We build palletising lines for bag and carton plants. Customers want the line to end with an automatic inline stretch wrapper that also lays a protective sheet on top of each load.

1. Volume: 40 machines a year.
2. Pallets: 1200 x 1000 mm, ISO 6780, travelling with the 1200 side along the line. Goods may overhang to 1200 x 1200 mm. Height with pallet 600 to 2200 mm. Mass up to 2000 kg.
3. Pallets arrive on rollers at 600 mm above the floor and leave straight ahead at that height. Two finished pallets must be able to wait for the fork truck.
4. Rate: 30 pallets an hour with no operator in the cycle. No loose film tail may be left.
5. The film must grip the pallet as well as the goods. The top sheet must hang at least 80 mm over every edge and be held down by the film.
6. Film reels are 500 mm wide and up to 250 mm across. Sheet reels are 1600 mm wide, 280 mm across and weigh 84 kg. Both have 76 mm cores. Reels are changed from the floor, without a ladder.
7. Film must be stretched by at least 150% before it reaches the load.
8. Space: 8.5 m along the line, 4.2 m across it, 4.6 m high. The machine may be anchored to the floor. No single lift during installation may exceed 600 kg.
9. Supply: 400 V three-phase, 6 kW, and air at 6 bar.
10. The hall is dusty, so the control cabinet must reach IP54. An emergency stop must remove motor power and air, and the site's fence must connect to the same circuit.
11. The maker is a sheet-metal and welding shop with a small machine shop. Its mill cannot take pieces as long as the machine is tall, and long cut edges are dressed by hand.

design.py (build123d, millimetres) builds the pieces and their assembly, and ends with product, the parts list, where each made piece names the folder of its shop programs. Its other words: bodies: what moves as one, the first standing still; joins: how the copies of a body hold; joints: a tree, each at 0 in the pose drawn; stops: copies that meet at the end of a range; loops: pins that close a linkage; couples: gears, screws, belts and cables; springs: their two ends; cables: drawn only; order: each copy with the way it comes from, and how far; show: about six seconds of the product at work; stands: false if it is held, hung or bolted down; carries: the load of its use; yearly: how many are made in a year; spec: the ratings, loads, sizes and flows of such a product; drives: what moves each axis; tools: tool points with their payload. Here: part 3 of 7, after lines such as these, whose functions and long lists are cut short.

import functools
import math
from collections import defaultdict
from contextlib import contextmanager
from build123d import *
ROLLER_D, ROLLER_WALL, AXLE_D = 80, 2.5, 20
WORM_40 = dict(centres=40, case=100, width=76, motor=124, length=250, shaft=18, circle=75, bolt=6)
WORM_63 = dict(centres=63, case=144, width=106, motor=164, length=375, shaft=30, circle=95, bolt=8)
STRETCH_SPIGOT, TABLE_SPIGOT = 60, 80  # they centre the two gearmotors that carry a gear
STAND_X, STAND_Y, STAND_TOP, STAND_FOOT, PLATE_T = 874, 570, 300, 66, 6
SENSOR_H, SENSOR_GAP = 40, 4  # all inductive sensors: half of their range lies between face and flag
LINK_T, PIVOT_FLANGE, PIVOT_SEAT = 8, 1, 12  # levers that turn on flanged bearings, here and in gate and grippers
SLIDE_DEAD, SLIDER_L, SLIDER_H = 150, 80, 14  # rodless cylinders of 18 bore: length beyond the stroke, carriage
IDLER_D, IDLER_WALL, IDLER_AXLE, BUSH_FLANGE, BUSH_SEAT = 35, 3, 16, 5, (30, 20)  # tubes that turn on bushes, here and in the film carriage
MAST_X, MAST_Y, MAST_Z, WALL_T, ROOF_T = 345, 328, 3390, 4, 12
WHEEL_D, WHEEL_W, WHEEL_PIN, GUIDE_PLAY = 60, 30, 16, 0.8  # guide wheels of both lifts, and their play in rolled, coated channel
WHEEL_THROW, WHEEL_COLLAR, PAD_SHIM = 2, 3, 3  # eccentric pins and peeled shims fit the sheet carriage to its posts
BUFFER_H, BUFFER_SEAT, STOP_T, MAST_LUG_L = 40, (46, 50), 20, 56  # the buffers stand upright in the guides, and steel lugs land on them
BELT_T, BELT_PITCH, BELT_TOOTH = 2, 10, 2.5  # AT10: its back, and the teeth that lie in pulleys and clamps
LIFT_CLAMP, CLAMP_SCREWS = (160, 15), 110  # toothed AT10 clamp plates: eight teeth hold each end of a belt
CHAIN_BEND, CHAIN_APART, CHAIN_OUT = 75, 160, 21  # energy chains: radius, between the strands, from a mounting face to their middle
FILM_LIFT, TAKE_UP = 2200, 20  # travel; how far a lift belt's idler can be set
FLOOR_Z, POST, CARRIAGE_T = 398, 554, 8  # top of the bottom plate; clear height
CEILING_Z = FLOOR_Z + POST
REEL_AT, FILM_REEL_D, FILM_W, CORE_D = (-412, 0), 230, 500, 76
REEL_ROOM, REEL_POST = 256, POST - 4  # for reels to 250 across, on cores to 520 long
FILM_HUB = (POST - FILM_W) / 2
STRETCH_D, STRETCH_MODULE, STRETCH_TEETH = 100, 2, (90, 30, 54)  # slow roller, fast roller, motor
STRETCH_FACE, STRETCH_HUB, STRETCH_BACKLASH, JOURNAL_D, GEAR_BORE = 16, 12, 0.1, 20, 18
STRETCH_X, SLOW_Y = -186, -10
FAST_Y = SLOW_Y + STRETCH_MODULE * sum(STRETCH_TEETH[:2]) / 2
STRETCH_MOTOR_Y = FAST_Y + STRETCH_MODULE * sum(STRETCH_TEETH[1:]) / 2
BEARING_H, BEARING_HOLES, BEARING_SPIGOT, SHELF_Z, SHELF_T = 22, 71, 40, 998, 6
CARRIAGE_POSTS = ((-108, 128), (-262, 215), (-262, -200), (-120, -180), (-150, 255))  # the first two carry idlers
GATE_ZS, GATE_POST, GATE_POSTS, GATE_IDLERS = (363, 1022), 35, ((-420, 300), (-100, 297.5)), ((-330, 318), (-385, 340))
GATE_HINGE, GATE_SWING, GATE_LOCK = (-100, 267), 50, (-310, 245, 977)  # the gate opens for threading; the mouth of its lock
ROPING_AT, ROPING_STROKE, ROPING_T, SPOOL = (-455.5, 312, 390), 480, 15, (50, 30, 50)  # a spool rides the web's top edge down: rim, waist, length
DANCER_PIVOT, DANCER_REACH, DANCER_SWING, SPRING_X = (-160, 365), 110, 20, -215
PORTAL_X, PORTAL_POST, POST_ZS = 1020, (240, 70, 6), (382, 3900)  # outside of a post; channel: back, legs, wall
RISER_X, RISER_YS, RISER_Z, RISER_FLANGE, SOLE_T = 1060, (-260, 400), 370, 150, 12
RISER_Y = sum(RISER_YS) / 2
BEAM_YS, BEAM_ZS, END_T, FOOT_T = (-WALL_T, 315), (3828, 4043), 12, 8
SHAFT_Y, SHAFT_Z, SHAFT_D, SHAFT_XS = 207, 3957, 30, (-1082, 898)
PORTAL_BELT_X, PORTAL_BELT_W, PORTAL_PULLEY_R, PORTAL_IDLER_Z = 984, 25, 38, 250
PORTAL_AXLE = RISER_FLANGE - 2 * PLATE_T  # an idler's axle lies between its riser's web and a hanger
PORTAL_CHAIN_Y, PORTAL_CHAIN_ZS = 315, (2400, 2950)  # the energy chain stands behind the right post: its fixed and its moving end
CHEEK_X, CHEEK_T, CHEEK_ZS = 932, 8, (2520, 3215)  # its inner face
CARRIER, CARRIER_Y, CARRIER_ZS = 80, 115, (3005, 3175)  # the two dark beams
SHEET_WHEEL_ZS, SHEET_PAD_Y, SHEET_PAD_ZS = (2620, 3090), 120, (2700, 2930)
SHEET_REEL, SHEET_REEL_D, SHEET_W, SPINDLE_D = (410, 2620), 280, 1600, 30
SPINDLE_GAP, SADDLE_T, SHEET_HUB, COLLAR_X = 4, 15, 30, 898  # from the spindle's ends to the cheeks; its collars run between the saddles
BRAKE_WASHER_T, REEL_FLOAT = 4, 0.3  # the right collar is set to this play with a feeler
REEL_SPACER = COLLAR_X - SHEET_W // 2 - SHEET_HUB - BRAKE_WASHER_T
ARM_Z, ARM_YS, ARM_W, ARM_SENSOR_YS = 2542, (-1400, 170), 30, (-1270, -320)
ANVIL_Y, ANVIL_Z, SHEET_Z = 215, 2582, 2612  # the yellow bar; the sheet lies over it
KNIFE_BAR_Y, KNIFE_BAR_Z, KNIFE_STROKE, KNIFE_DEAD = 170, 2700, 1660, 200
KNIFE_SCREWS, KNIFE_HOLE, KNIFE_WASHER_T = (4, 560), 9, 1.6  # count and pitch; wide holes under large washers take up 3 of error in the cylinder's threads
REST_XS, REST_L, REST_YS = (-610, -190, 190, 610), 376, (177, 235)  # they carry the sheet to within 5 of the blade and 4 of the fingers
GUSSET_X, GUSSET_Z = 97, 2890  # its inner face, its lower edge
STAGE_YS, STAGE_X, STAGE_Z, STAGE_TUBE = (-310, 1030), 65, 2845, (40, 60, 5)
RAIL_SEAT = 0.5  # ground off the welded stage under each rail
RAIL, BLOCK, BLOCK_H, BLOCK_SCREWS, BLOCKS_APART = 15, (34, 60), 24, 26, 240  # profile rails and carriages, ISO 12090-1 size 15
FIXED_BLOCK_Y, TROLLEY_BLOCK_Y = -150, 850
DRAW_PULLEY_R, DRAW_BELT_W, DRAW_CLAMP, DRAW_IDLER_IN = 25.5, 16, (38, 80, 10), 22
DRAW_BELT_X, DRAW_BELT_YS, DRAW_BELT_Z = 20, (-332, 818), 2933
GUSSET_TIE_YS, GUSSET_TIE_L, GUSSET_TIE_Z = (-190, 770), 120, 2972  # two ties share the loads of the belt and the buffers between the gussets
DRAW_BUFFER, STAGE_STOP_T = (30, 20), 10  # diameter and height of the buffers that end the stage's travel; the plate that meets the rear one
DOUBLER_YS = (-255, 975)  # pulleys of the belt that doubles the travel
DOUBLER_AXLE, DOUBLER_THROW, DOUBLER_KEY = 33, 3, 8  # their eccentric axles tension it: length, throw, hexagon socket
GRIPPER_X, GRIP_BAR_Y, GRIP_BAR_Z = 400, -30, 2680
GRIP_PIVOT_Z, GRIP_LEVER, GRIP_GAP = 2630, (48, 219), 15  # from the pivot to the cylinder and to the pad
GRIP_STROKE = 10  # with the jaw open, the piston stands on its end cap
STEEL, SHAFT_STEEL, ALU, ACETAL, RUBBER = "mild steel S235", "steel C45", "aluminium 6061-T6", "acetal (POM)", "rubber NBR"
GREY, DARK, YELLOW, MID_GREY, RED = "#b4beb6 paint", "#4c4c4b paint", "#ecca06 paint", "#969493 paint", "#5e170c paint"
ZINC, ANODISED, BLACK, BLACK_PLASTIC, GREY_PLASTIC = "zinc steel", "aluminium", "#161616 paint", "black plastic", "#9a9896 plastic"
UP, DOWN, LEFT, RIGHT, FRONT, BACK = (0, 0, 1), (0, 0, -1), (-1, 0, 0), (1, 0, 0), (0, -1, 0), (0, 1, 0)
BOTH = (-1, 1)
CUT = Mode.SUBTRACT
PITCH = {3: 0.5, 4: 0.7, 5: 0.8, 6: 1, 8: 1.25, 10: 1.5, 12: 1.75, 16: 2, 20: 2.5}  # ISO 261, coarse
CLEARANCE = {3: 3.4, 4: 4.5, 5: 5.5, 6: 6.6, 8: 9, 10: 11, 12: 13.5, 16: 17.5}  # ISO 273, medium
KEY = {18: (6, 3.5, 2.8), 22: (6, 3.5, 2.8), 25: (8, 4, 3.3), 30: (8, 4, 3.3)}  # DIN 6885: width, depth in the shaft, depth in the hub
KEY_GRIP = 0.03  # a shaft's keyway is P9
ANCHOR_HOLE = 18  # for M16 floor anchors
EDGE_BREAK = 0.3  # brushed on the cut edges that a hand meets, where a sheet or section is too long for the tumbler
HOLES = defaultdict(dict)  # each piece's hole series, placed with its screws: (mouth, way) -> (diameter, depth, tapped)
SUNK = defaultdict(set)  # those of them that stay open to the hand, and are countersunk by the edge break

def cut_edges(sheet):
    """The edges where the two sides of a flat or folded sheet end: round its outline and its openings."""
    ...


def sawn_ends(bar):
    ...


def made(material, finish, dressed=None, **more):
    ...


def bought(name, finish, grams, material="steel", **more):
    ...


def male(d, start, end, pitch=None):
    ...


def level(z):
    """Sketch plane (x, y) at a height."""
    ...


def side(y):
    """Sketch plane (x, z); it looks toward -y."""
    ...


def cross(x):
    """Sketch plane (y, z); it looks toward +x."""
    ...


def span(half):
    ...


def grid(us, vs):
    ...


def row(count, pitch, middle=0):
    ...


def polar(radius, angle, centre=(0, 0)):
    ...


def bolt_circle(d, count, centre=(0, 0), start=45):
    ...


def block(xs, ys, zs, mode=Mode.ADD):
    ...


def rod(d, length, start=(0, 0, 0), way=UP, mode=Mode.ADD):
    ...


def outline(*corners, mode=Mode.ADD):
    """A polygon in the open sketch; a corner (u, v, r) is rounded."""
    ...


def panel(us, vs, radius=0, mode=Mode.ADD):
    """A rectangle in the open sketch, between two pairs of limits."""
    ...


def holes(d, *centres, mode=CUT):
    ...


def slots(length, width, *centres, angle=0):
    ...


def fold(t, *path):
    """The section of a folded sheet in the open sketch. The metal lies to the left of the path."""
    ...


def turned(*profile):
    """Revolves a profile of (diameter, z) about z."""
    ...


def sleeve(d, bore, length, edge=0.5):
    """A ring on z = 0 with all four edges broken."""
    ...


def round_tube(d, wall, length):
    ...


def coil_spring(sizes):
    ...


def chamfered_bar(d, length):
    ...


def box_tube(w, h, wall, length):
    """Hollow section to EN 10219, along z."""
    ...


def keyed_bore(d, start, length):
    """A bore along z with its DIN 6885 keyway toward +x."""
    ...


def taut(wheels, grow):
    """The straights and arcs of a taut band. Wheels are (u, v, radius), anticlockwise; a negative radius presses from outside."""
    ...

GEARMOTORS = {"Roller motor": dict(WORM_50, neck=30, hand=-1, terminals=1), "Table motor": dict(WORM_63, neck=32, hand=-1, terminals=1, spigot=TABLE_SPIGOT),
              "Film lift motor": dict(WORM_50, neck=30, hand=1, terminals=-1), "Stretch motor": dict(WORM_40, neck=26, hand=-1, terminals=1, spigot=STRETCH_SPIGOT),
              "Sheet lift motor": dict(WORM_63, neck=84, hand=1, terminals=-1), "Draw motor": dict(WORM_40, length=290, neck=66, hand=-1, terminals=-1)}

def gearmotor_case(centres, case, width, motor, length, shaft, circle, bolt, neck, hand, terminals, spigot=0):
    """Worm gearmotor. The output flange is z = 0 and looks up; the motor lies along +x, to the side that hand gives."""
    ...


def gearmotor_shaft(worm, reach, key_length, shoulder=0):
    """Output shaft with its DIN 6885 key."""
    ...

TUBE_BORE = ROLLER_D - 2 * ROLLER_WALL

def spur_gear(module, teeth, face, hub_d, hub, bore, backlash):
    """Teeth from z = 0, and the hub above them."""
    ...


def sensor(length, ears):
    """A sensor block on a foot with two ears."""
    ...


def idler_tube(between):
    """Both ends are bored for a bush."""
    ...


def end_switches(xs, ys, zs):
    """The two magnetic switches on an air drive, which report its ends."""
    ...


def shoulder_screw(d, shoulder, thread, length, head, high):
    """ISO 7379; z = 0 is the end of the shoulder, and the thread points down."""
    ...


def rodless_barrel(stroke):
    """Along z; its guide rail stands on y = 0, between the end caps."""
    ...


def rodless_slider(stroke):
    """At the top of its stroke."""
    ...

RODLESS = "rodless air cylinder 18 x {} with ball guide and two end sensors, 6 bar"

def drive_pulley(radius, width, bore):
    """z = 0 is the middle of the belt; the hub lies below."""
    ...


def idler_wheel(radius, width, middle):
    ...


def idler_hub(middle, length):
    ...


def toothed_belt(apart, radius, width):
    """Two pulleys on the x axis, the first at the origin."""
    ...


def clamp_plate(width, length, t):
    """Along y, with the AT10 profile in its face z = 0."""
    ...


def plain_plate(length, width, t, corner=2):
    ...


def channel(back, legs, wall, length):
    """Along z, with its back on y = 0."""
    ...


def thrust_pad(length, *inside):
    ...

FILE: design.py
@made(STEEL, BLACK)
def make_gate_post():
    return box_tube(GATE_POST, GATE_POST, 3, GATE_ZS[1] - GATE_ZS[0])


@made(STEEL, BLACK)
def make_gate_hinge_lug():
    root = GATE_POSTS[1][1] - GATE_POST / 2 - GATE_HINGE[1]
    with BuildPart() as lug:
        with BuildSketch():
            outline((-14, -14, 13), (14, -14, 13), (14, root), (-14, root))
        extrude(amount=LINK_T / 2, both=True)
    return lug.part


@made(STEEL, BLACK)
def make_gate_lock_arm():
    root = GATE_POSTS[0][0] + GATE_POST / 2
    with BuildPart() as arm:
        with BuildSketch():
            outline((root, 289), (-360, 262, 10), (-290, 262, 4), (-290, 290, 4), (-352, 290, 10), (-376, 311, 10), (root, 311))
        extrude(amount=-CARRIAGE_T)
    return arm.part


GUARD_LOCK = "safety switch with guard locking 1000 N and its tongue, two NC contacts, 24 V"


@bought(GUARD_LOCK, BLACK_PLASTIC, 200, "PBT-GF30")
def make_gate_switch():  # it frees the gate only when the rollers stand
    with BuildPart() as case:
        block(span(15), (-105, 0), (CEILING_Z + CARRIAGE_T - GATE_LOCK[2], 15))
        block(span(12), (-26, 0), (-0.5, 3.5), CUT)
    return case.part


@bought(GUARD_LOCK, "steel", 25)
def make_gate_switch_tongue():
    with BuildPart() as tongue:
        with BuildSketch():
            panel(span(6), (-23, 25))
            panel(span(18), (22, 40), 3)
            panel(span(3), (-19, -11), mode=CUT)
        extrude(amount=3)
    return tongue.part


ROPING_SLIDE = RODLESS.format(ROPING_STROKE)


@bought(ROPING_SLIDE, BLACK, 1700, "aluminium")
def make_roping_slide():
    return rodless_barrel(ROPING_STROKE)


@bought(ROPING_SLIDE, BLACK, 200, "aluminium")
def make_roping_slider():
    return rodless_slider(ROPING_STROKE)


@made(STEEL, ZINC)
def make_roping_plate():
    return plain_plate(34, SLIDER_L, ROPING_T)


@made(ACETAL, BLACK_PLASTIC)
def make_roping_spool():
    rim, waist, length = SPOOL
    end = length - 0.6
    with BuildPart() as spool:
        turned((10.2, 0), (rim - 1, 0), (rim, 0.5), (rim, 2), (waist, 22), (waist, end - 22), (rim, end - 2), (rim, end - 0.5), (rim - 1, end), (10.2, end))
    return spool.part


@bought("shoulder screw ISO 7379 10 x 50, M8", "blackened steel", 45, threads=male(8, 0, -13))
def make_spool_pin():
    return shoulder_screw(10, SPOOL[2], 8, 13, 16, 7)


@bought("5/2 solenoid valve 24 V 1 W, G1/8", "#c3c7c4 plastic", 120, "aluminium")
def make_roping_valve():
    return sensor(42, 68)


@made(STEEL, BLACK)
def make_photocell_stalk():
    return plain_plate(156, 24, 6, 0)


@made(STEEL, BLACK)
def make_roping_finger():
    return round_tube(16, 0, 80)


@made(STEEL, ZINC)
def make_carriage_post():
    return round_tube(IDLER_AXLE, 0, POST)


@made(STEEL, ZINC)
def make_reel_post():
    return chamfered_bar(IDLER_AXLE, REEL_POST)


@made(STEEL, ZINC)
def make_gate_axle():
    return round_tube(IDLER_AXLE, 0, GATE_ZS[1] - GATE_ZS[0])


@made(ALU, ANODISED)
def make_film_idler():
    return idler_tube(POST)


@made(ALU, ANODISED)
def make_gate_idler():
    return idler_tube(GATE_ZS[1] - GATE_ZS[0])


@made(STEEL, MID_GREY)
def make_dancer_tube():
    return idler_tube(GATE_ZS[1] - GATE_ZS[0])


DANCER_STOP, SPRING_ARM, SPRING_UP = 42, 110, 12  # from the pivot to the stop pin; from the gate's post to past the spring; from the floor to the spring


@made(STEEL, MID_GREY)
def make_dancer_arm():
    with BuildPart() as arm:
        with BuildSketch():
            outline((-DANCER_REACH - 18, -16, 14), (0, -26), (58, -36, 8), (58, 22, 8), (0, 26), (-DANCER_REACH - 18, 16, 14))
            Circle(IDLER_D / 2 + 0.1, mode=CUT)
            with BuildLine(mode=Mode.PRIVATE):
                travel = CenterArc((0, 0), DANCER_STOP, -DANCER_SWING, DANCER_SWING)
            SlotArc(travel, 12.4, mode=CUT)
        extrude(amount=PLATE_T)
    return arm.part


@made(STEEL, ZINC)
def make_dancer_stop():
    return round_tube(12, 0, FLOOR_Z - GATE_ZS[0] + 4)


@made(STEEL, MID_GREY)
def make_spring_tab():
    return plain_plate(24, 24, CARRIAGE_T, 0)


@made(STEEL, BLACK)
def make_spring_arm():
    """It reaches down beside the floor's edge, as the shut gate's stop."""
    return plain_plate(SPRING_ARM, 2 * (SPRING_UP + CARRIAGE_T), CARRIAGE_T, 0)


@made(STEEL, MID_GREY)
def make_dancer_flag():  # swings out from under the analogue sensor
    return plain_plate(25, 25, GATE_ZS[1] - SENSOR_H - SENSOR_GAP - CEILING_Z - PLATE_T, 0)


DANCER_SPRING = dict(wire=3, outer=22, active_coils=14, free_length=96, fitted_length=84)  # for 30 to 75 N in the film


@made("spring steel", ZINC)
def make_dancer_spring():
    return coil_spring(DANCER_SPRING)


FLANGE_BEARING = "two-bolt flange ball bearing with spigot 40, bore 20, sealed"


@bought(FLANGE_BEARING, "blackened steel", 170)
def make_stretch_bearing():
    with BuildPart() as housing:
        with BuildSketch():
            SlotOverall(90, 26)
        extrude(amount=12)
        rod(55, BEARING_H - 1)
        turned((0, -4), (BEARING_SPIGOT - 1, -4), (BEARING_SPIGOT - 0.03, -3.5), (BEARING_SPIGOT - 0.03, 0), (0, 0))
        rod(28.1, BEARING_H + 4, (0, 0, -4), mode=CUT)
        rod(36.1, 10.2, (0, 0, 5.9), mode=CUT)
    return housing.part


@bought(FLANGE_BEARING, "steel", 50)
def make_stretch_bearing_ring():
    with BuildPart() as ring:
        turned((JOURNAL_D, 1), (28, 1), (28, 6), (36, 6), (36, 16), (28, 16), (28, BEARING_H), (JOURNAL_D, BEARING_H))
    return ring.part


CORE_ZS = (FLOOR_Z + 14, CEILING_Z - BEARING_H - 3)  # of the stretch rollers' tubes
GEAR_Z = CEILING_Z + CARRIAGE_T + 1
GEAR_SEAT = (GEAR_Z - CORE_ZS[1], GEAR_Z - CORE_ZS[1] + STRETCH_FACE + STRETCH_HUB)
KEY_LENGTH = {18: 20, 30: 28}


@made(STEEL, "steel")
def make_stretch_core():
    return round_tube(ROLLER_D, ROLLER_WALL, CORE_ZS[1] - CORE_ZS[0])


def core_plug(*journal):
    """A disc that is welded into the core at z = 0, with its journal above."""
    turned((0, -7), (TUBE_BORE - 1.2, -7), (TUBE_BORE - 0.2, -6.5), (TUBE_BORE - 0.2, 0), (26, 0), *journal)


@made(STEEL, "steel")
def make_lower_journal():
    shoulder, seat = CORE_ZS[0] - FLOOR_Z + CARRIAGE_T + 1, JOURNAL_D + 0.012  # k6
    with BuildPart() as stub:
        core_plug((26, shoulder), (seat, shoulder), (seat, shoulder + 21), (seat - 2, shoulder + 22), (0, shoulder + 22))
    return stub.part


@made(STEEL, "steel")
def make_upper_journal():
    seat, end, (width, depth, _) = JOURNAL_D + 0.012, GEAR_BORE - 0.02, KEY[GEAR_BORE]
    with BuildPart() as stub:
        core_plug((26, 3), (seat, 3), (seat, GEAR_SEAT[0] - 0.3), (seat - 0.6, GEAR_SEAT[0]), (end, GEAR_SEAT[0]), (end, GEAR_SEAT[1] - 1), (end - 2, GEAR_SEAT[1]), (0, GEAR_SEAT[1]))
        with BuildSketch(cross(GEAR_BORE / 2 - depth)):
            with Locations((0, sum(GEAR_SEAT) / 2)):
                SlotOverall(KEY_LENGTH[GEAR_BORE], width - KEY_GRIP, rotation=90)
        extrude(amount=depth, mode=CUT)
    return stub.part

@bought("parallel key DIN 6885 A 6 x 6 x 20", "steel", 5)
def make_gear_key():
    return parallel_key(GEAR_BORE)


def parallel_key(d):
    width, depth, proud = KEY[d]
    with BuildPart() as key:
        with BuildSketch(cross(d / 2 - depth)):
            SlotOverall(KEY_LENGTH[d], width, rotation=90)
        extrude(amount=depth + proud - 0.3)
    return key.part


@made("TPU", "#7c7b76 rubber")
def make_stretch_sleeve():
    return round_tube(STRETCH_D, (STRETCH_D - ROLLER_D) / 2, CORE_ZS[1] - CORE_ZS[0])


def stretch_gear(teeth):
    return spur_gear(STRETCH_MODULE, teeth, STRETCH_FACE, 40, STRETCH_HUB, GEAR_BORE, STRETCH_BACKLASH)


@made(SHAFT_STEEL, "blackened steel")
def make_slow_gear():
    return stretch_gear(STRETCH_TEETH[0])


@made(SHAFT_STEEL, "blackened steel")
def make_fast_gear():
    return stretch_gear(STRETCH_TEETH[1])


@made(SHAFT_STEEL, "blackened steel")
def make_motor_gear():
    return stretch_gear(STRETCH_TEETH[2])


SHELF_XS, SHELF_YS = (-283, -86), (-124, 258)


@made(STEEL, "#7f8482 paint", dressed=cut_edges)
def make_motor_shelf():
    with BuildPart() as shelf:
        with BuildSketch():
            panel(SHELF_XS, SHELF_YS, 4.5)
            holes(STRETCH_SPIGOT, (STRETCH_X, STRETCH_MOTOR_Y))
        extrude(amount=SHELF_T)
    return shelf.part


@made(STEEL, "#7f8482 paint", dressed=cut_edges)
def make_gear_guard():
    (front, back), (near, far) = SHELF_XS, SHELF_YS
    with BuildPart() as guard:
        with BuildSketch():
            fold(2, (back - 34, far), (front, far), (front, near), (back, near))
        extrude(amount=CEILING_Z + CARRIAGE_T + 6 - SHELF_Z)
    return guard.part


@made(STEEL, "#7f8482 paint")
def make_shelf_spacer():
    return round_tube(16, 3, SHELF_Z - CEILING_Z - CARRIAGE_T)


@bought("dowel pin ISO 8734 8 m6 x 50", "steel", 20)
def make_shelf_dowel():  # with the spigots of motor and bearings, it fixes the gears' centres
    return chamfered_bar(8.012, 50)


STRETCH_MOTOR = "worm gear motor size 40, 400 V 0.55 kW, 10:1, 140 rpm, 32 N m"  # 79 m/min of film; the corners of a 1200 x 1000 load take 74 at 15 rpm, those of a 1200 x 1200 load 77 at 14.5 rpm


@bought(STRETCH_MOTOR, BLACK, 8500, "aluminium")
def make_stretch_motor():
    return gearmotor_case(**GEARMOTORS["Stretch motor"])


@bought(STRETCH_MOTOR, "steel", 450)
def make_stretch_motor_shaft():
    return gearmotor_shaft(WORM_40, 42, 24)


def reel_hub(axle, length):
    """Centres a core of 76 on a fixed axle; the reel's end is at z = 0 and the hub stands below it."""
    bore = axle + 0.2
    with BuildPart() as hub:
        turned((bore + 1, -length), (axle + 20, -length), (axle + 24, -6), (89, -6), (90, -5.5), (90, 0), (CORE_D + 0.04, 0), (CORE_D + 0.04, 18), (CORE_D - 6, 28),
               (bore + 1, 28), (bore, 27.5), (bore, 0.5 - length))
    return hub.part


@made(ACETAL, "#cfd6d0 plastic")
def make_film_hub():
    return reel_hub(IDLER_AXLE, FILM_HUB)


def star_knob(d, thread, stud):
    with BuildPart() as knob:
        turned((0, -stud), (thread, -stud), (thread, 0), (0.55 * d, 0), (0.5 * d, 0.5 * d), (0, 0.5 * d))
        with BuildSketch(level(0.45 * d)):
            Circle(d / 2)
            holes(0.3 * d, *bolt_circle(1.12 * d, 6))
        extrude(amount=0.35 * d)
    return knob.part


@bought("star knob DIN 6336 50, M8 x 50", BLACK_PLASTIC, 55, "PA6", threads=male(8, 0, -50))
def make_film_knob():
    return star_knob(50, 8, 50)


FILM_BRAKE = dict(wire=1.6, outer=14, active_coils=4, free_length=23, fitted_length=16)  # 60 N under the knob: 8 N of back pull in the film


@made("spring steel", ZINC)
def make_film_brake_spring():
    return coil_spring(FILM_BRAKE)


@bought("washer ISO 7093 8.4 x 24 x 2", ZINC, 6)
def make_film_brake_washer():
    return round_tube(24, 7.8, 2)


@bought("stretch film reel 500 x 230 on a core of 76", "#9d9b9a plastic", 16000, "LDPE")
def make_film_reel():
    return round_tube(FILM_REEL_D, (FILM_REEL_D - CORE_D) / 2, FILM_W)


FILM_T, FILM_AT_GATE = 0.5, (-264, 271, 1)


def film_run(*path):
    with BuildPart() as web:
        with BuildSketch():
            inner, outer = (taut(path, grow)[:-3] for grow in (0, FILM_T))
            add(Face(Wire([*inner, *outer, Edge.make_line(inner[0] @ 0, outer[0] @ 0), Edge.make_line(inner[-1] @ 1, outer[-1] @ 1)])))
        extrude(amount=FILM_W, dir=UP)
    return web.part


@bought("stretch film, threaded from the reel", "#979590 plastic", 10, "LDPE", flexible=True, prop=True)
def make_film_web():
    """From the reel in an S round the stretch rollers, over 190 degrees on each, and past two idlers."""
    roller, idler = STRETCH_D / 2, IDLER_D / 2
    return film_run((*REEL_AT, -FILM_REEL_D / 2 - FILM_T), (STRETCH_X, SLOW_Y, roller), (STRETCH_X, FAST_Y, -roller - FILM_T),
                    (*CARRIAGE_POSTS[0], idler), (*CARRIAGE_POSTS[1], -idler - FILM_T), FILM_AT_GATE)


@bought("stretch film, the free end of the reel", "#979590 plastic", 5, "LDPE", flexible=True, prop=True)
def make_film_end():
    """Slack over the dancer's travel, between the exit idlers, and out toward the load. Once the load pulls, it runs off upstream, under the roping spool."""
    idler = IDLER_D / 2
    dancer = [(*polar(DANCER_REACH, 180 + swing, DANCER_PIVOT), idler) for swing in (DANCER_SWING, 0)]
    return film_run(FILM_AT_GATE, *dancer, (*GATE_IDLERS[0], -idler - FILM_T), (*GATE_IDLERS[1], idler), (-450, 472, 1))


# ================================================================ portal
def belt_windows():
    """Openings for both strands of a lift belt, alike for the left and the right foot."""
    for s, strand in grid(BOTH, span(PORTAL_PULLEY_R + BELT_T / 2)):
        y = s * (SHAFT_Y + strand - RISER_Y)
        with Locations((PORTAL_BELT_X - RISER_X, y)):
            RectangleRounded(38, 16, 4)


@made(STEEL, GREY, dressed=cut_edges)
def make_portal_riser():
    """x = 0 is its outside."""
    half = RISER_YS[1] - RISER_Y
    with BuildPart() as riser:
        with BuildSketch(side(0)):
            fold(PLATE_T, (-RISER_FLANGE, 0), (0, 0), (0, RISER_Z), (-RISER_FLANGE, RISER_Z))
        extrude(amount=half, both=True)
        with BuildSketch(level(RISER_Z)):
            belt_windows()
        extrude(amount=-PLATE_T, mode=CUT)
        with BuildSketch(cross(0)):
            with Locations(*grid(span(SHAFT_Y - RISER_Y), [PORTAL_IDLER_Z])):
                SlotOverall(CLEARANCE[12] + TAKE_UP, CLEARANCE[12], rotation=90)
        extrude(amount=-PLATE_T, mode=CUT)
        for y in span(half - 40):
            rod(ANCHOR_HOLE, PLATE_T, (-110, y, 0), mode=CUT)
    return riser.part


@made(STEEL, GREY)
def make_idler_hanger():
    top = RISER_Z - PLATE_T - PORTAL_IDLER_Z
    with BuildPart() as hanger:
        with BuildSketch(cross(0)):
            outline((-25, top), (-25, -35, 10), (25, -35, 10), (25, top))
            slots(CLEARANCE[12] + TAKE_UP, CLEARANCE[12], (0, 0), angle=90)
        extrude(amount=PLATE_T / 2, both=True)
    return hanger.part


@made(STEEL, GREY)
def make_portal_tie():
    return box_tube(80, 80, 3, 2 * (RISER_X - PLATE_T))


@made(STEEL, GREY, dressed=cut_edges)
def make_post_sole():
    with BuildPart() as sole:
        with BuildSketch():
            panel((-RISER_FLANGE, 14), span(RISER_YS[1] - RISER_Y), 6)
        extrude(amount=SOLE_T)
        with BuildSketch():
            belt_windows()
        extrude(amount=SOLE_T, mode=CUT)
    return sole.part


def portal_post():
    return channel(*PORTAL_POST, POST_ZS[1] - POST_ZS[0])


@made(STEEL, GREY)
def make_left_post():
    return portal_post()


@made(STEEL, GREY)
def make_right_post():
    return portal_post()


@made(STEEL, GREY, dressed=cut_edges)
def make_foot_gusset():
    with BuildPart() as gusset:
        with BuildSketch(cross(0)):
            outline((RISER_YS[0], POST_ZS[0]), (RISER_YS[1] - 8, POST_ZS[0]), (RISER_YS[1] - 8, 748, 10), (300, 860, 10), (-18, 900, 10), (-185, 582, 10), (RISER_YS[0], 582, 6))
            slots(90, 14, *grid((110, 220), (520, 720)), angle=90)
        extrude(amount=FOOT_T / 2, both=True)
    return gusset.part


DUCT_Y, DUCT_TOP = 325, 3490


@made(STEEL, BLACK, dressed=sawn_ends)
def make_cable_duct():
    return channel(50, 50, 4, DUCT_TOP - POST_ZS[0])


@made(STEEL, BLACK)
def make_duct_stay():
    return plain_plate(DUCT_Y + 25 - PORTAL_POST[0], 40, 6, 0)


@made(STEEL, GREY, dressed=cut_edges)
def make_head_beam():
    (front, back), (low, high) = BEAM_YS, BEAM_ZS
    with BuildPart() as beam:
        with BuildSketch(cross(0)):
            fold(WALL_T, (back, low), (back, high), (front, high), (front, low))
        extrude(amount=PORTAL_X, both=True)
    return beam.part


def head_end():
    (front, back), (low, high) = BEAM_YS, BEAM_ZS
    with BuildPart() as end:
        with BuildSketch(cross(0)):
            outline((front, low, 3), (back, low, 3), (back, high, 8), (88, high, 8), (88, high + 58, 30), (8, high + 58, 30), (8, high), (front, high, 3))
            holes(44, (48, high + 20), (SHAFT_Y, SHAFT_Z))
            holes(20, (35, 3970))
        extrude(amount=END_T / 2, both=True)
    return end.part


@made(STEEL, GREY, dressed=cut_edges)
def make_bearing_end():
    return head_end()


@made(STEEL, GREY, dressed=cut_edges)
def make_motor_end():
    return head_end()


@made(STEEL, ZINC)
def make_head_cleat():  # doubles the beam's face over each post
    return plain_plate(60, 110, PLATE_T)


SHEET_LIFT_MOTOR = "worm gear motor with brake and encoder, size 63, 400 V 0.75 kW, 50:1, 28 rpm, 170 N m"
SHAFT_BEARING = "square flange ball bearing UCF 306, bore 30, sealed"
PORTAL_IDLER = "idler pulley AT10 z24 x 25 with sealed ball bearings on its axle"


@bought(SHEET_LIFT_MOTOR, BLACK, 20000, "aluminium")
def make_sheet_lift_motor():
    return gearmotor_case(**GEARMOTORS["Sheet lift motor"])


@bought(SHEET_LIFT_MOTOR, "steel", 1800)
def make_sheet_lift_motor_shaft():
    return gearmotor_shaft(WORM_63, PORTAL_X + END_T - SHAFT_XS[1] - 2, 112)


@bought(SHAFT_BEARING, BLACK, 1500, "cast iron")
def make_shaft_bearing():
    with BuildPart() as housing:
        with BuildSketch():
            RectangleRounded(125, 125, 14)
        extrude(amount=15)
        turned((0, 15), (96, 15), (86, 34), (0, 34))
        rod(44.1, 34, mode=CUT)
        rod(56.1, 12.2, (0, 0, 11.9), mode=CUT)
    return housing.part


@bought(SHAFT_BEARING, "steel", 300)
def make_shaft_bearing_ring():
    with BuildPart() as ring:
        turned((SHAFT_D, 2), (44, 2), (44, 12), (56, 12), (56, 24), (44, 24), (44, 45), (SHAFT_D, 45))
    return ring.part


HALF_SHAFT = (SHAFT_XS[1] - SHAFT_XS[0]) / 2
OUTER_KEYS, INNER_KEYS = (-PORTAL_BELT_X - SHAFT_XS[0], HALF_SHAFT - 20), (20, HALF_SHAFT - 20)


def half_shaft(keys):
    width, depth, _ = KEY[SHAFT_D]
    with BuildPart() as shaft:
        add(chamfered_bar(SHAFT_D, HALF_SHAFT))
        with BuildSketch(cross(SHAFT_D / 2 - depth)):
            with Locations(*grid([0], keys)):
                SlotOverall(KEY_LENGTH[SHAFT_D], width - KEY_GRIP, rotation=90)
        extrude(amount=depth, mode=CUT)
    return shaft.part


@made(SHAFT_STEEL, "steel")
def make_outer_shaft():  # bright bar h9, which slides into the H7 bores
    return half_shaft(OUTER_KEYS)


@made(SHAFT_STEEL, "steel")
def make_inner_shaft():  # bright bar h9
    return half_shaft(INNER_KEYS)


@bought("parallel key DIN 6885 A 8 x 7 x 28", "steel", 12)
def make_shaft_key():
    return parallel_key(SHAFT_D)


COUPLING = (52, 84)  # diameter, length


@made(SHAFT_STEEL, "blackened steel")
def make_shaft_coupling():
    with BuildPart() as coupling:
        sleeve(COUPLING[0], SHAFT_D, COUPLING[1], 1)
        keyed_bore(SHAFT_D, 0, COUPLING[1])
    return coupling.part


@bought("toothed pulley AT10 z24 x 25, bore 30 H7 with keyway", ANODISED, 650, "aluminium")
def make_portal_pulley():
    return drive_pulley(PORTAL_PULLEY_R, PORTAL_BELT_W, SHAFT_D)


@bought(PORTAL_IDLER, ZINC, 500)
def make_portal_idler_hub():
    return idler_hub(RISER_X - PLATE_T - PORTAL_BELT_X, PORTAL_AXLE)


@bought(PORTAL_IDLER, ANODISED, 600, "aluminium")
def make_portal_idler():
    return idler_wheel(PORTAL_PULLEY_R, PORTAL_BELT_W, RISER_X - PLATE_T - PORTAL_BELT_X)


@bought("toothed belt AT10 x 25 x 7650, steel cords", BLACK_PLASTIC, 1150, "TPU")
def make_portal_belt():
    return toothed_belt(SHAFT_Z - PORTAL_IDLER_Z, PORTAL_PULLEY_R, PORTAL_BELT_W)


# ================================================================ sheet carriage
@made(STEEL, DARK)
def make_carrier_beam():
    return box_tube(CARRIER, CARRIER, 3, 2 * CHEEK_X)


def carriage_cheek():
    low, high = CHEEK_ZS
    with BuildPart() as cheek:
        with BuildSketch(cross(0)):
            outline((62, low, 4), (545, low, 6), (545, 2725, 40), (380, high, 10), (62, high, 4))
            for z in SHEET_WHEEL_ZS:
                panel((12, 80), (z - 32, z + 32), 26)
            panel((245, 330), (2790, 2915), 14, CUT)
            slots(90, 44, (292, 3070), angle=90)
            slots(64, 28, (404, 2775), angle=90)
            slots(130, 13, (SHEET_REEL[0], SHEET_REEL[1] - 110), angle=90)
        extrude(amount=CHEEK_T / 2, both=True)
    return cheek.part


@made(STEEL, DARK, dressed=cut_edges)
def make_left_carriage_cheek():
    return carriage_cheek()


@made(STEEL, DARK, dressed=cut_edges)
def make_right_carriage_cheek():
    return carriage_cheek()


SHEET_WHEEL_YS = (PORTAL_POST[2] + WHEEL_D / 2, PORTAL_POST[0] - PORTAL_POST[2] - WHEEL_D / 2)


@made(STEEL, GREY)
def make_wheel_doubler():
    with BuildPart() as doubler:
        with BuildSketch(cross(0)):
            outline((76, -44, 4), (186, -44, 4), (186, 16, 8), (232, 16, 3), (232, 26, 3), (76, 26, 4))
        extrude(amount=CHEEK_T / 2, both=True)
    return doubler.part


@made(STEEL, GREY)
def make_cheek_doubler():
    return plain_plate(70, 90, CHEEK_T, 4)


@made(ACETAL, BLACK_PLASTIC)
def make_portal_thrust_pad():
    length, seat = PORTAL_X - PORTAL_POST[2] - CHEEK_X - CHEEK_T - GUIDE_PLAY - PAD_SHIM, 16 - PAD_SHIM
    return thrust_pad(length, (17, length), (17, seat), (10.2, seat), (10.2, 0))


@made(STEEL, GREY)
def make_belt_lug():
    return plain_plate(70, LIFT_CLAMP[0], 10, 0)


@made(STEEL, DARK)
def make_portal_stop_lug():
    return plain_plate(70, 40, STOP_T, 0)


@made(STEEL, DARK)
def make_portal_chain_arm():  # reaches round the duct to the energy chain
    back, reach = DUCT_Y + 37, PORTAL_X + 2 * CHAIN_OUT + CHAIN_APART
    with BuildPart() as arm:
        with BuildSketch():
            fold(PLATE_T, (CHEEK_X + CHEEK_T, back), (reach, back), (reach, PORTAL_CHAIN_Y - 36))
        extrude(amount=25, both=True)
    return arm.part


@bought("toothed clamp plate AT10 for a belt of 25, 50 x 160 x 15", ANODISED, 280, "aluminium")
def make_portal_belt_clamp():
    return clamp_plate(PORTAL_BELT_W + 25, *LIFT_CLAMP)


@made(STEEL, GREY)
def make_reel_hook():
    with BuildPart() as hook:
        with BuildSketch(cross(0)):
            outline((545, 2528), (680, 2528, 40), (687, 2645, 8), (655, 2645, 8), (637, 2610, 8), (613, 2700, 30), (545, 2715))
        extrude(amount=PLATE_T / 2, both=True)
    return hook.part


def tie_plate():
    with BuildPart() as plate:
        with BuildSketch(side(0)):
            panel(span(195), (CARRIER_ZS[0] - 25, CARRIER_ZS[1] + 25), 4)
            slots(200, 64, (0, sum(CARRIER_ZS) / 2))
            slots(56, 26, (170, sum(CARRIER_ZS) / 2), angle=90)
        extrude(amount=-PLATE_T)
    return plate.part


@made(STEEL, DARK, dressed=cut_edges)
def make_valve_plate():
    return tie_plate()


@made(STEEL, DARK, dressed=cut_edges)
def make_junction_plate():
    return tie_plate()


@made(STEEL, YELLOW)
def make_sheet_bar():
    return box_tube(40, 40, 3, 2 * CHEEK_X)


@made(STEEL, YELLOW)
def make_sheet_bar_stay():
    with BuildPart() as stay:
        with BuildSketch(side(0)):
            outline((-170, 0), (-110, 0), (0, -18), (0, -42), (-60, -42, 20))
        extrude(amount=2, both=True)
    return stay.part


@made(RUBBER, "#a3aaa6 rubber")
def make_sheet_rest():
    return plain_plate(REST_L, REST_YS[1] - REST_YS[0], SHEET_Z - ANVIL_Z - 20)


@made(STEEL, GREY)
def make_knife_bar():
    with BuildPart() as angle:
        with BuildSketch():
            outline((0, 0), (60, 0), (60, 5), (5, 5), (5, 60), (0, 60))
        extrude(amount=2 * CHEEK_X)
    return angle.part


@made(STEEL, GREY)
def make_sheet_guide():
    with BuildPart() as guide:
        with BuildSketch(cross(0)):
            outline((0, 0), (5, 0), (5, -20), (16, -20), (30, 4, 10), (120, 22, 6), (120, 50, 10), (70, 62, 12), (0, 22, 5))
            slots(50, 10, (78, 36), angle=15)
        extrude(amount=2, both=True)
    return guide.part


FLAP_T, FLAP_LIP, FLAP_WEIGHT = 3, 200, (20, 5)  # y of the lip's edge; the bar on it presses with 3 N


@made(RUBBER, "grey rubber")
def make_nip_flap():  # its lip trails on the sheet, and keeps the cut end on the rests
    back = KNIFE_BAR_Y + 60 + FLAP_T
    with BuildPart() as flap:
        with BuildSketch(cross(0)):
            fold(FLAP_T, (FLAP_LIP, SHEET_Z), (back, SHEET_Z), (back, KNIFE_BAR_Z + 30))
        extrude(amount=REST_L / 2 - 5, both=True)
    return flap.part


@made(STEEL, ZINC)
def make_flap_weight():
    return plain_plate(*FLAP_WEIGHT, REST_L - 10, 0)


KNIFE_CYLINDER = f"rodless air cylinder 25 x {KNIFE_STROKE} with two end sensors, 6 bar"


@bought(KNIFE_CYLINDER, ANODISED, 4600, "aluminium")
def make_knife_cylinder():
    end = (KNIFE_STROKE + KNIFE_DEAD) / 2 - 40
    with BuildPart() as barrel:
        with BuildSketch(cross(0)):
            panel(span(20), (-40, 0), 3)
            panel(span(5), (-46, -40))
            for s in BOTH:
                panel((s * 17, s * 20), (-24, -17), mode=CUT)
        extrude(amount=end, both=True)
        for s in BOTH:
            block((s * end, s * (end + 40)), span(20), (-52, 0))
            block(row(2, 22, s * KNIFE_STROKE / 2), (-23, -17), (-24, -17))
    return barrel.part


@bought(KNIFE_CYLINDER, BLACK, 250, "aluminium")
def make_knife_slider():
    with BuildPart() as slider:
        block(row(2, 120, -KNIFE_STROKE / 2), span(18), (-57, -40.1))
        block(span(KNIFE_STROKE), span(5.1), (-46.1, -40), CUT)
    return slider.part


@bought("washer ISO 7093 6.4 x 18 x 1.6", ZINC, 2.8)
def make_knife_washer():
    return round_tube(18, 5.8, KNIFE_WASHER_T)


@bought("trapezoid film blade 40 x 64 x 0.6, hardened", "steel", 10)
def make_knife_blade():
    with BuildPart() as blade:
        with BuildSketch():
            outline((-20, 0), (20, 0), (17, 0.6), (-17, 0.6))
        extrude(amount=-64)
    return blade.part


@made(SHAFT_STEEL, "steel")
def make_reel_spindle():
    return chamfered_bar(SPINDLE_D, 2 * (CHEEK_X - SPINDLE_GAP))


@made(STEEL, DARK, dressed=cut_edges)
def make_reel_saddle():  # a new reel is set down at the hook, and rolls along it into its seat
    with BuildPart() as saddle:
        with BuildSketch(cross(0)):
            outline((-35, -40, 4), (272, -40, 4), (272, 22, 4), (252, 22, 4), (240, -1, 10), (-35, -1, 4))
            holes(SPINDLE_D + 1, (0, 0.3))
        extrude(amount=SADDLE_T / 2, both=True)
    return saddle.part


@made(STEEL, ZINC)
def make_reel_spacer():  # one centres the reel; the other guides the spring and limits the reel's float
    return round_tube(35, 2, REEL_SPACER)


SHEET_BRAKE = dict(wire=4, outer=44, active_coils=5, free_length=84, fitted_length=REEL_SPACER + REEL_FLOAT)  # 160 N on the hubs; the reel then stops with the draw's ramp of 1.2 s


@made("spring steel", ZINC)
def make_sheet_brake_spring():
    return coil_spring(SHEET_BRAKE)


@bought("washer ISO 7089 31 x 56 x 4", ZINC, 54)
def make_sheet_brake_washer():
    return round_tube(56, 12.5, BRAKE_WASHER_T)


@bought("shaft collar DIN 705 A 30", ZINC, 105)
def make_spindle_collar():
    with BuildPart() as collar:
        sleeve(45, SPINDLE_D + 0.03, 16)
    return collar.part


@made(ACETAL, BLACK_PLASTIC)
def make_sheet_hub():
    return reel_hub(SPINDLE_D, SHEET_HUB)


@bought("star knob DIN 6336 63, M12 x 30", BLACK_PLASTIC, 90, "PA6", threads=male(12, 0, -30))
def make_spindle_knob():
    return star_knob(63, 12, 30)


@bought("top sheet reel 1600 x 280 on a core of 76", "#8f8c88 plastic", 84000, "LDPE", prop=True)
def make_sheet_reel():
    return round_tube(SHEET_REEL_D, (SHEET_REEL_D - CORE_D) / 2, SHEET_W)


@made(ALU, ANODISED, dressed=sawn_ends)
def make_sensor_arm():
    return box_tube(ARM_W, ARM_W, WALL_T, ARM_YS[1] - ARM_YS[0])


# ================================================================ telescope
STAGE_TOP, STAGE_SIDE, STAGE_IN = STAGE_Z + STAGE_TUBE[1] / 2 - RAIL_SEAT, STAGE_X + STAGE_TUBE[0] / 2 - RAIL_SEAT, STAGE_X - STAGE_TUBE[0] / 2
BLOCK_SHIM, BLOCKS_OVER = 0.5, BLOCKS_APART + BLOCK[1]
DOUBLER_X, RUNNER_X = DRAW_IDLER_IN - STAGE_IN, STAGE_SIDE + BLOCK_H + BLOCK_SHIM
RAIL_LENGTH = STAGE_YS[1] - STAGE_YS[0] - 20
DRAW_STOP_X, DRAW_STOP_Z = -25, STAGE_TOP + BLOCK_H - 5  # the buffers' axis
STRIKER_TOP = DRAW_STOP_Z + DRAW_BUFFER[0] / 2 - STAGE_Z
STAGE_LUG_H = 60


def gusset():
    low, (front, back) = GUSSET_Z, DRAW_BELT_YS
    top = CARRIER_ZS[1] - CARRIER / 2
    outline((front - 18, low, 4), (back + 52, low, 6), (back + 52, 2985, 20), (165, top), (55, top), (front - 18, 2945, 6))
    panel((CARRIER_Y - CARRIER / 2 - 0.2, CARRIER_Y + CARRIER / 2 + 0.2), (CARRIER_ZS[0] - CARRIER / 2 - 0.4, CARRIER_ZS[0] + CARRIER / 2), 5, CUT)
    outline((30, 2985, 5), (30, 3080, 5), (-165, 2985, 5), mode=CUT)
    outline((200, 2985, 5), (620, 2985, 5), (200, 3085, 5), mode=CUT)
    slots(CLEARANCE[10] + 10, CLEARANCE[10], (front, DRAW_BELT_Z))


@made(STEEL, GREY, dressed=cut_edges)
def make_left_gusset():
    with BuildPart() as plate:
        with BuildSketch(cross(0)):
            gusset()
            holes(96, (DRAW_BELT_YS[1] - 4, DRAW_BELT_Z - 12))  # lets the key reach the motor's screws
        extrude(amount=-PLATE_T)
    return plate.part


@made(STEEL, GREY, dressed=cut_edges)
def make_right_gusset():
    with BuildPart() as plate:
        with BuildSketch(cross(0)):
            gusset()
            holes(30, (DRAW_BELT_YS[1], DRAW_BELT_Z))
        extrude(amount=PLATE_T)
    return plate.part


@made(STEEL, GREY)
def make_gusset_tie():
    return plain_plate(2 * GUSSET_X, GUSSET_TIE_L, PLATE_T, 0)


DRAW_HOME, STAGE_FLAG = (44, 746), (24, 62, 3)  # x, y of the stage's sensor, under the tie; width, length and sheet of its flag


@made(STEEL, YELLOW)
def make_stage_flag():  # its stem is welded to the front of the stage's lug, beside the belt
    width, length, t = STAGE_FLAG
    with BuildPart() as flag:
        with BuildSketch(cross(0)):
            fold(t, (0, -45), (0, -t), (length, -t))
        extrude(amount=width / 2, both=True)
        block((11 - width / 2, width / 2), (-t, 8), (-45, 0), CUT)
    return flag.part


@made(STEEL, GREY)
def make_draw_stop_lug():
    return plain_plate(40, DRAW_BUFFER[0], STAGE_IN - 3, 0)


@bought("polyurethane buffer 30 x 20, 80 Shore A, with stud M8", "black rubber", 25, "TPU", threads=male(8, 0, -14))
def make_draw_buffer():
    d, height = DRAW_BUFFER
    with BuildPart() as buffer:
        turned((0, -14), (8, -14), (8, 0), (d, 0), (d, height - 2), (d - 4, height), (0, height))
    return buffer.part


@made(STEEL, YELLOW)
def make_stage_stop():  # it bears on the stage's tail, and is unscrewed to run the stage out
    with BuildPart() as stop:
        with BuildSketch(side(0)):
            outline((-39, -22, 3), (39, -22, 3), (39, 22, 3), (DRAW_STOP_X + DRAW_BUFFER[0] / 2, STRIKER_TOP, 5), (-39, STRIKER_TOP, 5))
        extrude(amount=STAGE_STOP_T)
    return stop.part


@made(STEEL, GREY)
def make_block_pad():
    return plain_plate(GUSSET_X - STAGE_IN - 1, BLOCKS_OVER, 10, 0)


@made(STEEL, GREY)
def make_belt_anchor():
    return plain_plate(DRAW_CLAMP[1], 35, STAGE_IN - 3, 0)


@made(STEEL, YELLOW)
def make_stage_lug():
    return plain_plate(DRAW_CLAMP[1], STAGE_LUG_H, STAGE_IN - 2, 0)


@bought("toothed clamp plate AT10 for a belt of 16, 38 x 80 x 10, tapped M5", ANODISED, 70, "aluminium")
def make_draw_belt_clamp():
    return clamp_plate(*DRAW_CLAMP)


def stage_tube(s):
    """Its top is -y. Top and outer side are ground for the rails, after welding."""
    width, height, _ = STAGE_TUBE
    length = STAGE_YS[1] - STAGE_YS[0]
    with BuildPart() as tube:
        add(box_tube(*STAGE_TUBE, length))
        block(span(width), (-height, RAIL_SEAT - height / 2), (0, length), CUT)
        block((s * (width / 2 - RAIL_SEAT), s * width), span(height), (0, length), CUT)
    return tube.part


@made(STEEL, YELLOW, dressed=sawn_ends)
def make_left_stage_tube():
    return stage_tube(-1)


@made(STEEL, YELLOW, dressed=sawn_ends)
def make_right_stage_tube():
    return stage_tube(1)


@made(STEEL, YELLOW)
def make_stage_end():
    with BuildPart() as end:
        with BuildSketch():
            RectangleRounded(212, 72, 5)
            with Locations((DRAW_STOP_X, 36)):  # meets the front buffer
                Trapezoid(90, STRIKER_TOP - 36, 45, align=(Align.CENTER, Align.MIN))
            holes(24, *grid(span(STAGE_X), [0]))
            slots(44, 16, (0, 0))
        extrude(amount=PLATE_T)
    return end.part


@made(STEEL, YELLOW)
def make_stage_tail():
    return plain_plate(2 * STAGE_SIDE, 44, PLATE_T)


SHEAVE_AT, SHEAVE_D, SHEAVE_ARM_X = (-124, 1100, 2851), 100, -20  # the grippers' hoses turn here; the stage goes half as far as they, and so keeps them taut
TAIL_SCREW_X = 10 - SHEAVE_ARM_X
HOSE_CLAMP_YS = (-100, 620)  # on gusset and trolley


@made(STEEL, YELLOW)
def make_sheave_arm():
    (x, y, _), tail = SHEAVE_AT, STAGE_YS[1] + PLATE_T
    with BuildPart() as arm:
        with BuildSketch():
            fold(PLATE_T, (x, y + 20), (x, tail), (SHEAVE_ARM_X, tail))
        extrude(amount=22, both=True)
    return arm.part


@made(ACETAL, BLACK_PLASTIC)
def make_hose_sheave():
    bore, end = WHEEL_PIN + 0.2, WHEEL_W - 0.6
    with BuildPart() as sheave:
        turned((bore + 1, 0), (SHEAVE_D + 9, 0), (SHEAVE_D + 10, 0.5), (SHEAVE_D + 10, 2.5), (SHEAVE_D, 2.5), (SHEAVE_D, end - 2.5), (SHEAVE_D + 10, end - 2.5),
               (SHEAVE_D + 10, end - 0.5), (SHEAVE_D + 9, end), (bore + 1, end), (bore, end - 0.5), (bore, 0.5))
    return sheave.part


@bought("clamp for a flat bundle of hoses of 4", BLACK_PLASTIC, 25, "PA6")
def make_hose_clamp():
    with BuildPart() as clamp:
        add(plain_plate(68, 24, 4, 5))
        block(span(10), span(10), (0, 54))
        block(span(10), span(2.1), (9, 50), CUT)
    return clamp.part


LINEAR_GUIDE = "linear guide size 15: profile rail 1320 with two ball carriages"


@bought(LINEAR_GUIDE, "steel", 1900)
def make_profile_rail():
    with BuildPart() as rail:
        with BuildSketch(side(0)):
            panel(span(RAIL / 2), (0, RAIL))
            holes(4, *grid(span(RAIL / 2), [10]))
        extrude(amount=RAIL_LENGTH / 2, both=True)
        for y in RAIL_SCREWS:
            rod(7.5, 5, (0, y, RAIL), DOWN, CUT)
    return rail.part


RAIL_SCREWS = row(22, 60)


@bought("laminated shim 34 x 40 x 0.5, peeled to fit", "steel", 5)
def make_block_shim():
    return plain_plate(BLOCK[0], 40, BLOCK_SHIM)


@bought(LINEAR_GUIDE, "steel", 180)
def make_rail_block():
    with BuildPart() as runner:
        with BuildSketch(side(0)):
            panel(span(BLOCK[0] / 2), (4, BLOCK_H))
            panel(span(RAIL / 2 + 0.05), (0, RAIL + 0.05), mode=CUT)
            holes(3.9, *grid(span(RAIL / 2), [10]), mode=Mode.ADD)
        extrude(amount=BLOCK[1] / 2, both=True)
    return runner.part


DRAW_MOTOR = "worm gear motor with encoder, size 40, 400 V 0.25 kW, 15:1, 93 rpm, 20 N m"
DRAW_IDLER = f"idler pulley AT10 z16 x 16 with sealed ball bearings on an eccentric axle, throw {DOUBLER_THROW}"


@bought(DRAW_MOTOR, BLACK, 7500, "aluminium")
def make_draw_motor():
    return gearmotor_case(**GEARMOTORS["Draw motor"])


@bought(DRAW_MOTOR, "steel", 500)
def make_draw_motor_shaft():
    return gearmotor_shaft(WORM_40, 93, 32)


@bought("toothed pulley AT10 z16 x 16, bore 18 H7 with keyway", ANODISED, 130, "aluminium")
def make_draw_pulley():
    return drive_pulley(DRAW_PULLEY_R, DRAW_BELT_W, 18)


@bought(DRAW_IDLER, ZINC, 110)
def make_draw_idler_hub():
    """A key in its free end turns it about its screw until the belt is taut; the screw then locks it."""
    with BuildPart() as hub:
        add(idler_hub(DRAW_IDLER_IN, DOUBLER_AXLE))
        with BuildSketch(level(DOUBLER_AXLE)):
            RegularPolygon(DOUBLER_KEY / 2, 6, major_radius=False)
        extrude(amount=-DOUBLER_KEY, mode=CUT)
    return hub.part


@bought(DRAW_IDLER, ANODISED, 90, "aluminium")
def make_draw_idler():
    return idler_wheel(DRAW_PULLEY_R, DRAW_BELT_W, DRAW_IDLER_IN)


TAKE_UP_IDLER = "idler pulley AT10 z16 x 16 with sealed ball bearings on a through axle"


@bought(TAKE_UP_IDLER, ZINC, 690)
def make_draw_tensioner_hub():
    return idler_hub(GUSSET_X - DRAW_BELT_X, 2 * GUSSET_X)


@bought(TAKE_UP_IDLER, ANODISED, 90, "aluminium")
def make_draw_tensioner():
    return idler_wheel(DRAW_PULLEY_R, DRAW_BELT_W, GUSSET_X - DRAW_BELT_X)


@bought("endless toothed belt AT10 x 16 x 2460, steel cords", BLACK_PLASTIC, 230, "TPU")
def make_draw_belt():
    return toothed_belt(DRAW_BELT_YS[1] - DRAW_BELT_YS[0], DRAW_PULLEY_R, DRAW_BELT_W)


@bought("endless toothed belt AT10 x 16 x 2620, steel cords", BLACK_PLASTIC, 260, "TPU")
def make_doubler_belt():
    return toothed_belt(DOUBLER_YS[1] - DOUBLER_YS[0], DRAW_PULLEY_R, DRAW_BELT_W)


RUNNER_Z = 2785  # lower edge of the trolley

@made(STEEL, YELLOW, dressed=cut_edges)
def make_trolley_runner():
    face, top, end = GRIP_BAR_Y - 20, GRIP_BAR_Z + 30, TROLLEY_BLOCK_Y + BLOCKS_OVER / 2
    with BuildPart() as plate:
        with BuildSketch(cross(0)):
            outline((-88, 2878, 8), (-88, GRIP_BAR_Z - 30, 8), (face, GRIP_BAR_Z - 30), (face, top + 1), (10, top + 1, 8), (80, RUNNER_Z, 30), (end, RUNNER_Z, 6), (end, 2878, 6))
            slots(100, 18, (-36, 2785), angle=90)
            slots(150, 30, *grid((220, 480), [2832]))
        extrude(amount=PLATE_T / 2, both=True)
    return plate.part


@made(STEEL, YELLOW)
def make_trolley_bridge():
    return plain_plate(2 * RUNNER_X, DRAW_CLAMP[1] + 12, 8, 0)


@made(STEEL, YELLOW)
def make_trolley_lug():
    return plain_plate(*DRAW_CLAMP[:2], 12)


@made(STEEL, YELLOW)
def make_bar_foot():
    return plain_plate(92, 60, PLATE_T, 0)


@made(ALU, "#b4bab8 paint", dressed=sawn_ends)
def make_gripper_bar():
    """An extrusion with two grooves along its front."""
    with BuildPart() as bar:
        with BuildSketch():
            Rectangle(40, 60)
            for z in span(19):
                panel((-20, -14), (z - 4, z + 4), mode=CUT)
        extrude(amount=2 * GRIPPER_X + 100)
    return bar.part


GRIP_CYLINDER = f"compact air cylinder 40 x {GRIP_STROKE}, non-rotating rod with eye, two end sensors, 6 bar"  # pulls 630 N: 135 N at the pad, with 6 mm of stroke to spare
FINGER_Z, LEVER_T = SHEET_Z - 2, 10  # top of the fixed fingers
GRIP_BASE_Z, GRIP_BORE_L, GRIP_PAD_T = GRIP_PIVOT_Z + 22, 45, 5


@bought(GRIP_CYLINDER, BLACK, 450, "aluminium")
def make_gripper_cylinder():
    with BuildPart() as body:
        with BuildSketch():
            RectangleRounded(66, 56, 6)
        extrude(amount=62)
        end_switches(span(3), (-31, -28), (16, 46))
        block(span(LEVER_T / 2 + 0.05), span(8.05), (0, GRIP_BORE_L), CUT)
    return body.part


@bought(GRIP_CYLINDER, "steel", 90)
def make_gripper_rod():
    with BuildPart() as piston:
        block(span(LEVER_T / 2), span(8), (GRIP_PIVOT_Z - GRIP_BASE_Z - 9, GRIP_BORE_L - GRIP_STROKE))
    return piston.part


@made(STEEL, ZINC)
def make_gripper_jaw():
    tail, reach = GRIP_LEVER
    with BuildPart() as jaw:
        with BuildSketch(cross(0)):
            outline((-tail - 16, -12, 6), (40, -12), (reach - 30, 4), (reach + 13, 4), (reach + 13, 11, 3), (40, 12), (-tail - 16, 12, 6))
            slots(13, 10.2, (-tail, 0))
        extrude(amount=LINK_T)
    return jaw.part


@made(STEEL, ZINC)
def make_gripper_shoe():
    return plain_plate(36, 26, WALL_T)


@made(RUBBER, "black rubber")
def make_gripper_pad():
    return plain_plate(36, 26, GRIP_PAD_T)


@made(STEEL, ZINC)
def make_gripper_lug():
    with BuildPart() as lug:
        with BuildSketch(cross(0)):
            outline((-16, FINGER_Z - GRIP_PIVOT_Z), (16, FINGER_Z - GRIP_PIVOT_Z), (12, 12, 6), (-12, 12, 6))
        extrude(amount=LEVER_T / 2, both=True)
    return lug.part


@bought("shoulder screw ISO 7379 10 x 10, M8", "blackened steel", 20, threads=male(8, 0, -13))
def make_jaw_pin():  # it leaves a lever and its bearing 1 of end float
    return shoulder_screw(10, 10, 8, 13, 16, 7)


FINGER_TIP, FINGER_NOSE, FINGER_RAMP = 222, 1, 14  # y of the tip, its height and the angle that lifts the sheet's cut end


@made(STEEL, ZINC)
def make_gripper_finger():
    low = FINGER_NOSE - PLATE_T
    with BuildPart() as finger:
        with BuildSketch():
            outline((-44, GRIP_BAR_Y - 18, 6), (44, GRIP_BAR_Y - 18, 6), (44, 10, 10), (18, 160, 40), (18, FINGER_TIP, 6), (-18, FINGER_TIP, 6), (-18, 160, 40), (-44, 10, 10))
        extrude(amount=-PLATE_T)
        with BuildSketch(cross(0)):
            outline((FINGER_TIP, low), (FINGER_TIP, 0), (FINGER_TIP + low / math.tan(math.radians(FINGER_RAMP)), 0))
        extrude(amount=20, both=True, mode=CUT)
    return finger.part


@made(STEEL, ZINC)
def make_finger_spacer():
    return round_tube(20, 5, GRIP_BAR_Z - 30 - FINGER_Z)


# ================================================================ fitting: places, bodies, joins and the order of assembly
PLACES, BODIES, BODY_OF = defaultdict(list), {"frame": []}, {}
JOINS, JOINTS, COUPLES, DRIVES, LOOPS, STOPS, SPRINGS, ORDER = [], [], [], [], [], [], [], []
bench = {"datum": Pos(), "body": "frame", "steps": ORDER}
CAP, BUTTON, SET = ("ISO4762", "Cap screw"), ("ISO7380", "Button screw"), ("ISO4026", "Set screw")


def facing(point, way, x_way=None):
    """The place of a piece whose own z points that way."""
    return Plane(point, x_dir=x_way or (BACK if abs(Vector(way).X) > 0.9 else RIGHT), z_dir=way).location


def place_of(copy):
    piece, _, number = copy.rpartition("-")
    return PLACES[piece][int(number) - 1]


def world(point):
    return rounded((bench["datum"] * Pos(*point)).position)


def rounded(vector):
    return tuple(round(v, 5) + 0.0 for v in vector)


@contextmanager
def working(**changes):
    before = dict(bench)
    bench.update(changes)
    yield
    bench.update(before)


@contextmanager
def group(name, way=UP, travel=None):
    """Pieces that are put together aside, and then go in as one."""
    steps = []
    with working(steps=steps):
        yield
    bench["steps"].append({"group": name, "steps": steps})
    step(["@" + name], way, travel)


def copy_of(piece, place=Pos(), body=None):
    PLACES[piece].append(bench["datum"] * place)
    copy = f"{piece}-{len(PLACES[piece])}"
    BODY_OF[copy] = body or bench["body"]
    BODIES.setdefault(BODY_OF[copy], []).append(copy)
    return copy


def step(copies, way, travel=None):
    how = {"in_place": way} if isinstance(way, str) else {"path": way} if isinstance(way, list) else {"from": rounded(way), "travel": travel or 300}
    bench["steps"].append({"put": copies, **how})
    return copies


def join(copy, **joins):
    for kind, others in joins.items():
        JOINS.extend([copy, other, kind] for other in ([others] if isinstance(others, str) else others))


def put(piece, place=Pos(), way=UP, travel=None, body=None, **joins):
    """Fits one copy, which comes from that way, with its joins: weld=..., press=..."""
    copy, = step([copy_of(piece, place, body)], way, travel)
    join(copy, **joins)
    return copy


def put_unit(fixed, moving, place, body, way, travel=None, turn=0):
    """Fits a bought unit: its fixed part, and its moving part on another body."""
    return step([copy_of(fixed, place), copy_of(moving, place * Rot(0, 0, turn), body)], way, travel)


def screw_hole(mouth, way, d, depth, tapped, sunk):
    """A clearance hole, or a thread with the tap drill's hole and point beyond it."""
    plane = Plane(mouth, z_dir=way)
    if not tapped:
        hole = Solid.make_cylinder(d / 2, depth, plane)
        return hole + Solid.make_cone(d / 2 + EDGE_BREAK, d / 2, EDGE_BREAK, plane) if sunk else hole
    core, floor = round(d - PITCH[d] + 0.01, 1) / 2, depth + 2 * PITCH[d]
    section = [(0, 0), (d / 2, 0), (d / 2, depth), (core, depth), (core, floor), (0, floor + 0.6 * core)]
    return plane * Solid.revolve(Face(Wire.make_polygon([(r, 0, z) for r, z in section])), 360, Axis.Z)


def drill(copy, point, way, d, depth, tapped=False, sunk=False):
    """Adds a hole to the series of that copy's piece."""
    axis = Axis(point, way).located(place_of(copy).inverse() * bench["datum"])
    series, where = HOLES[copy.rpartition("-")[0]], (rounded(axis.position), rounded(axis.direction))
    series[where] = max((d, depth, tapped), series.get(where, ()))
    if sunk:
        SUNK[copy.rpartition("-")[0]].add(where)
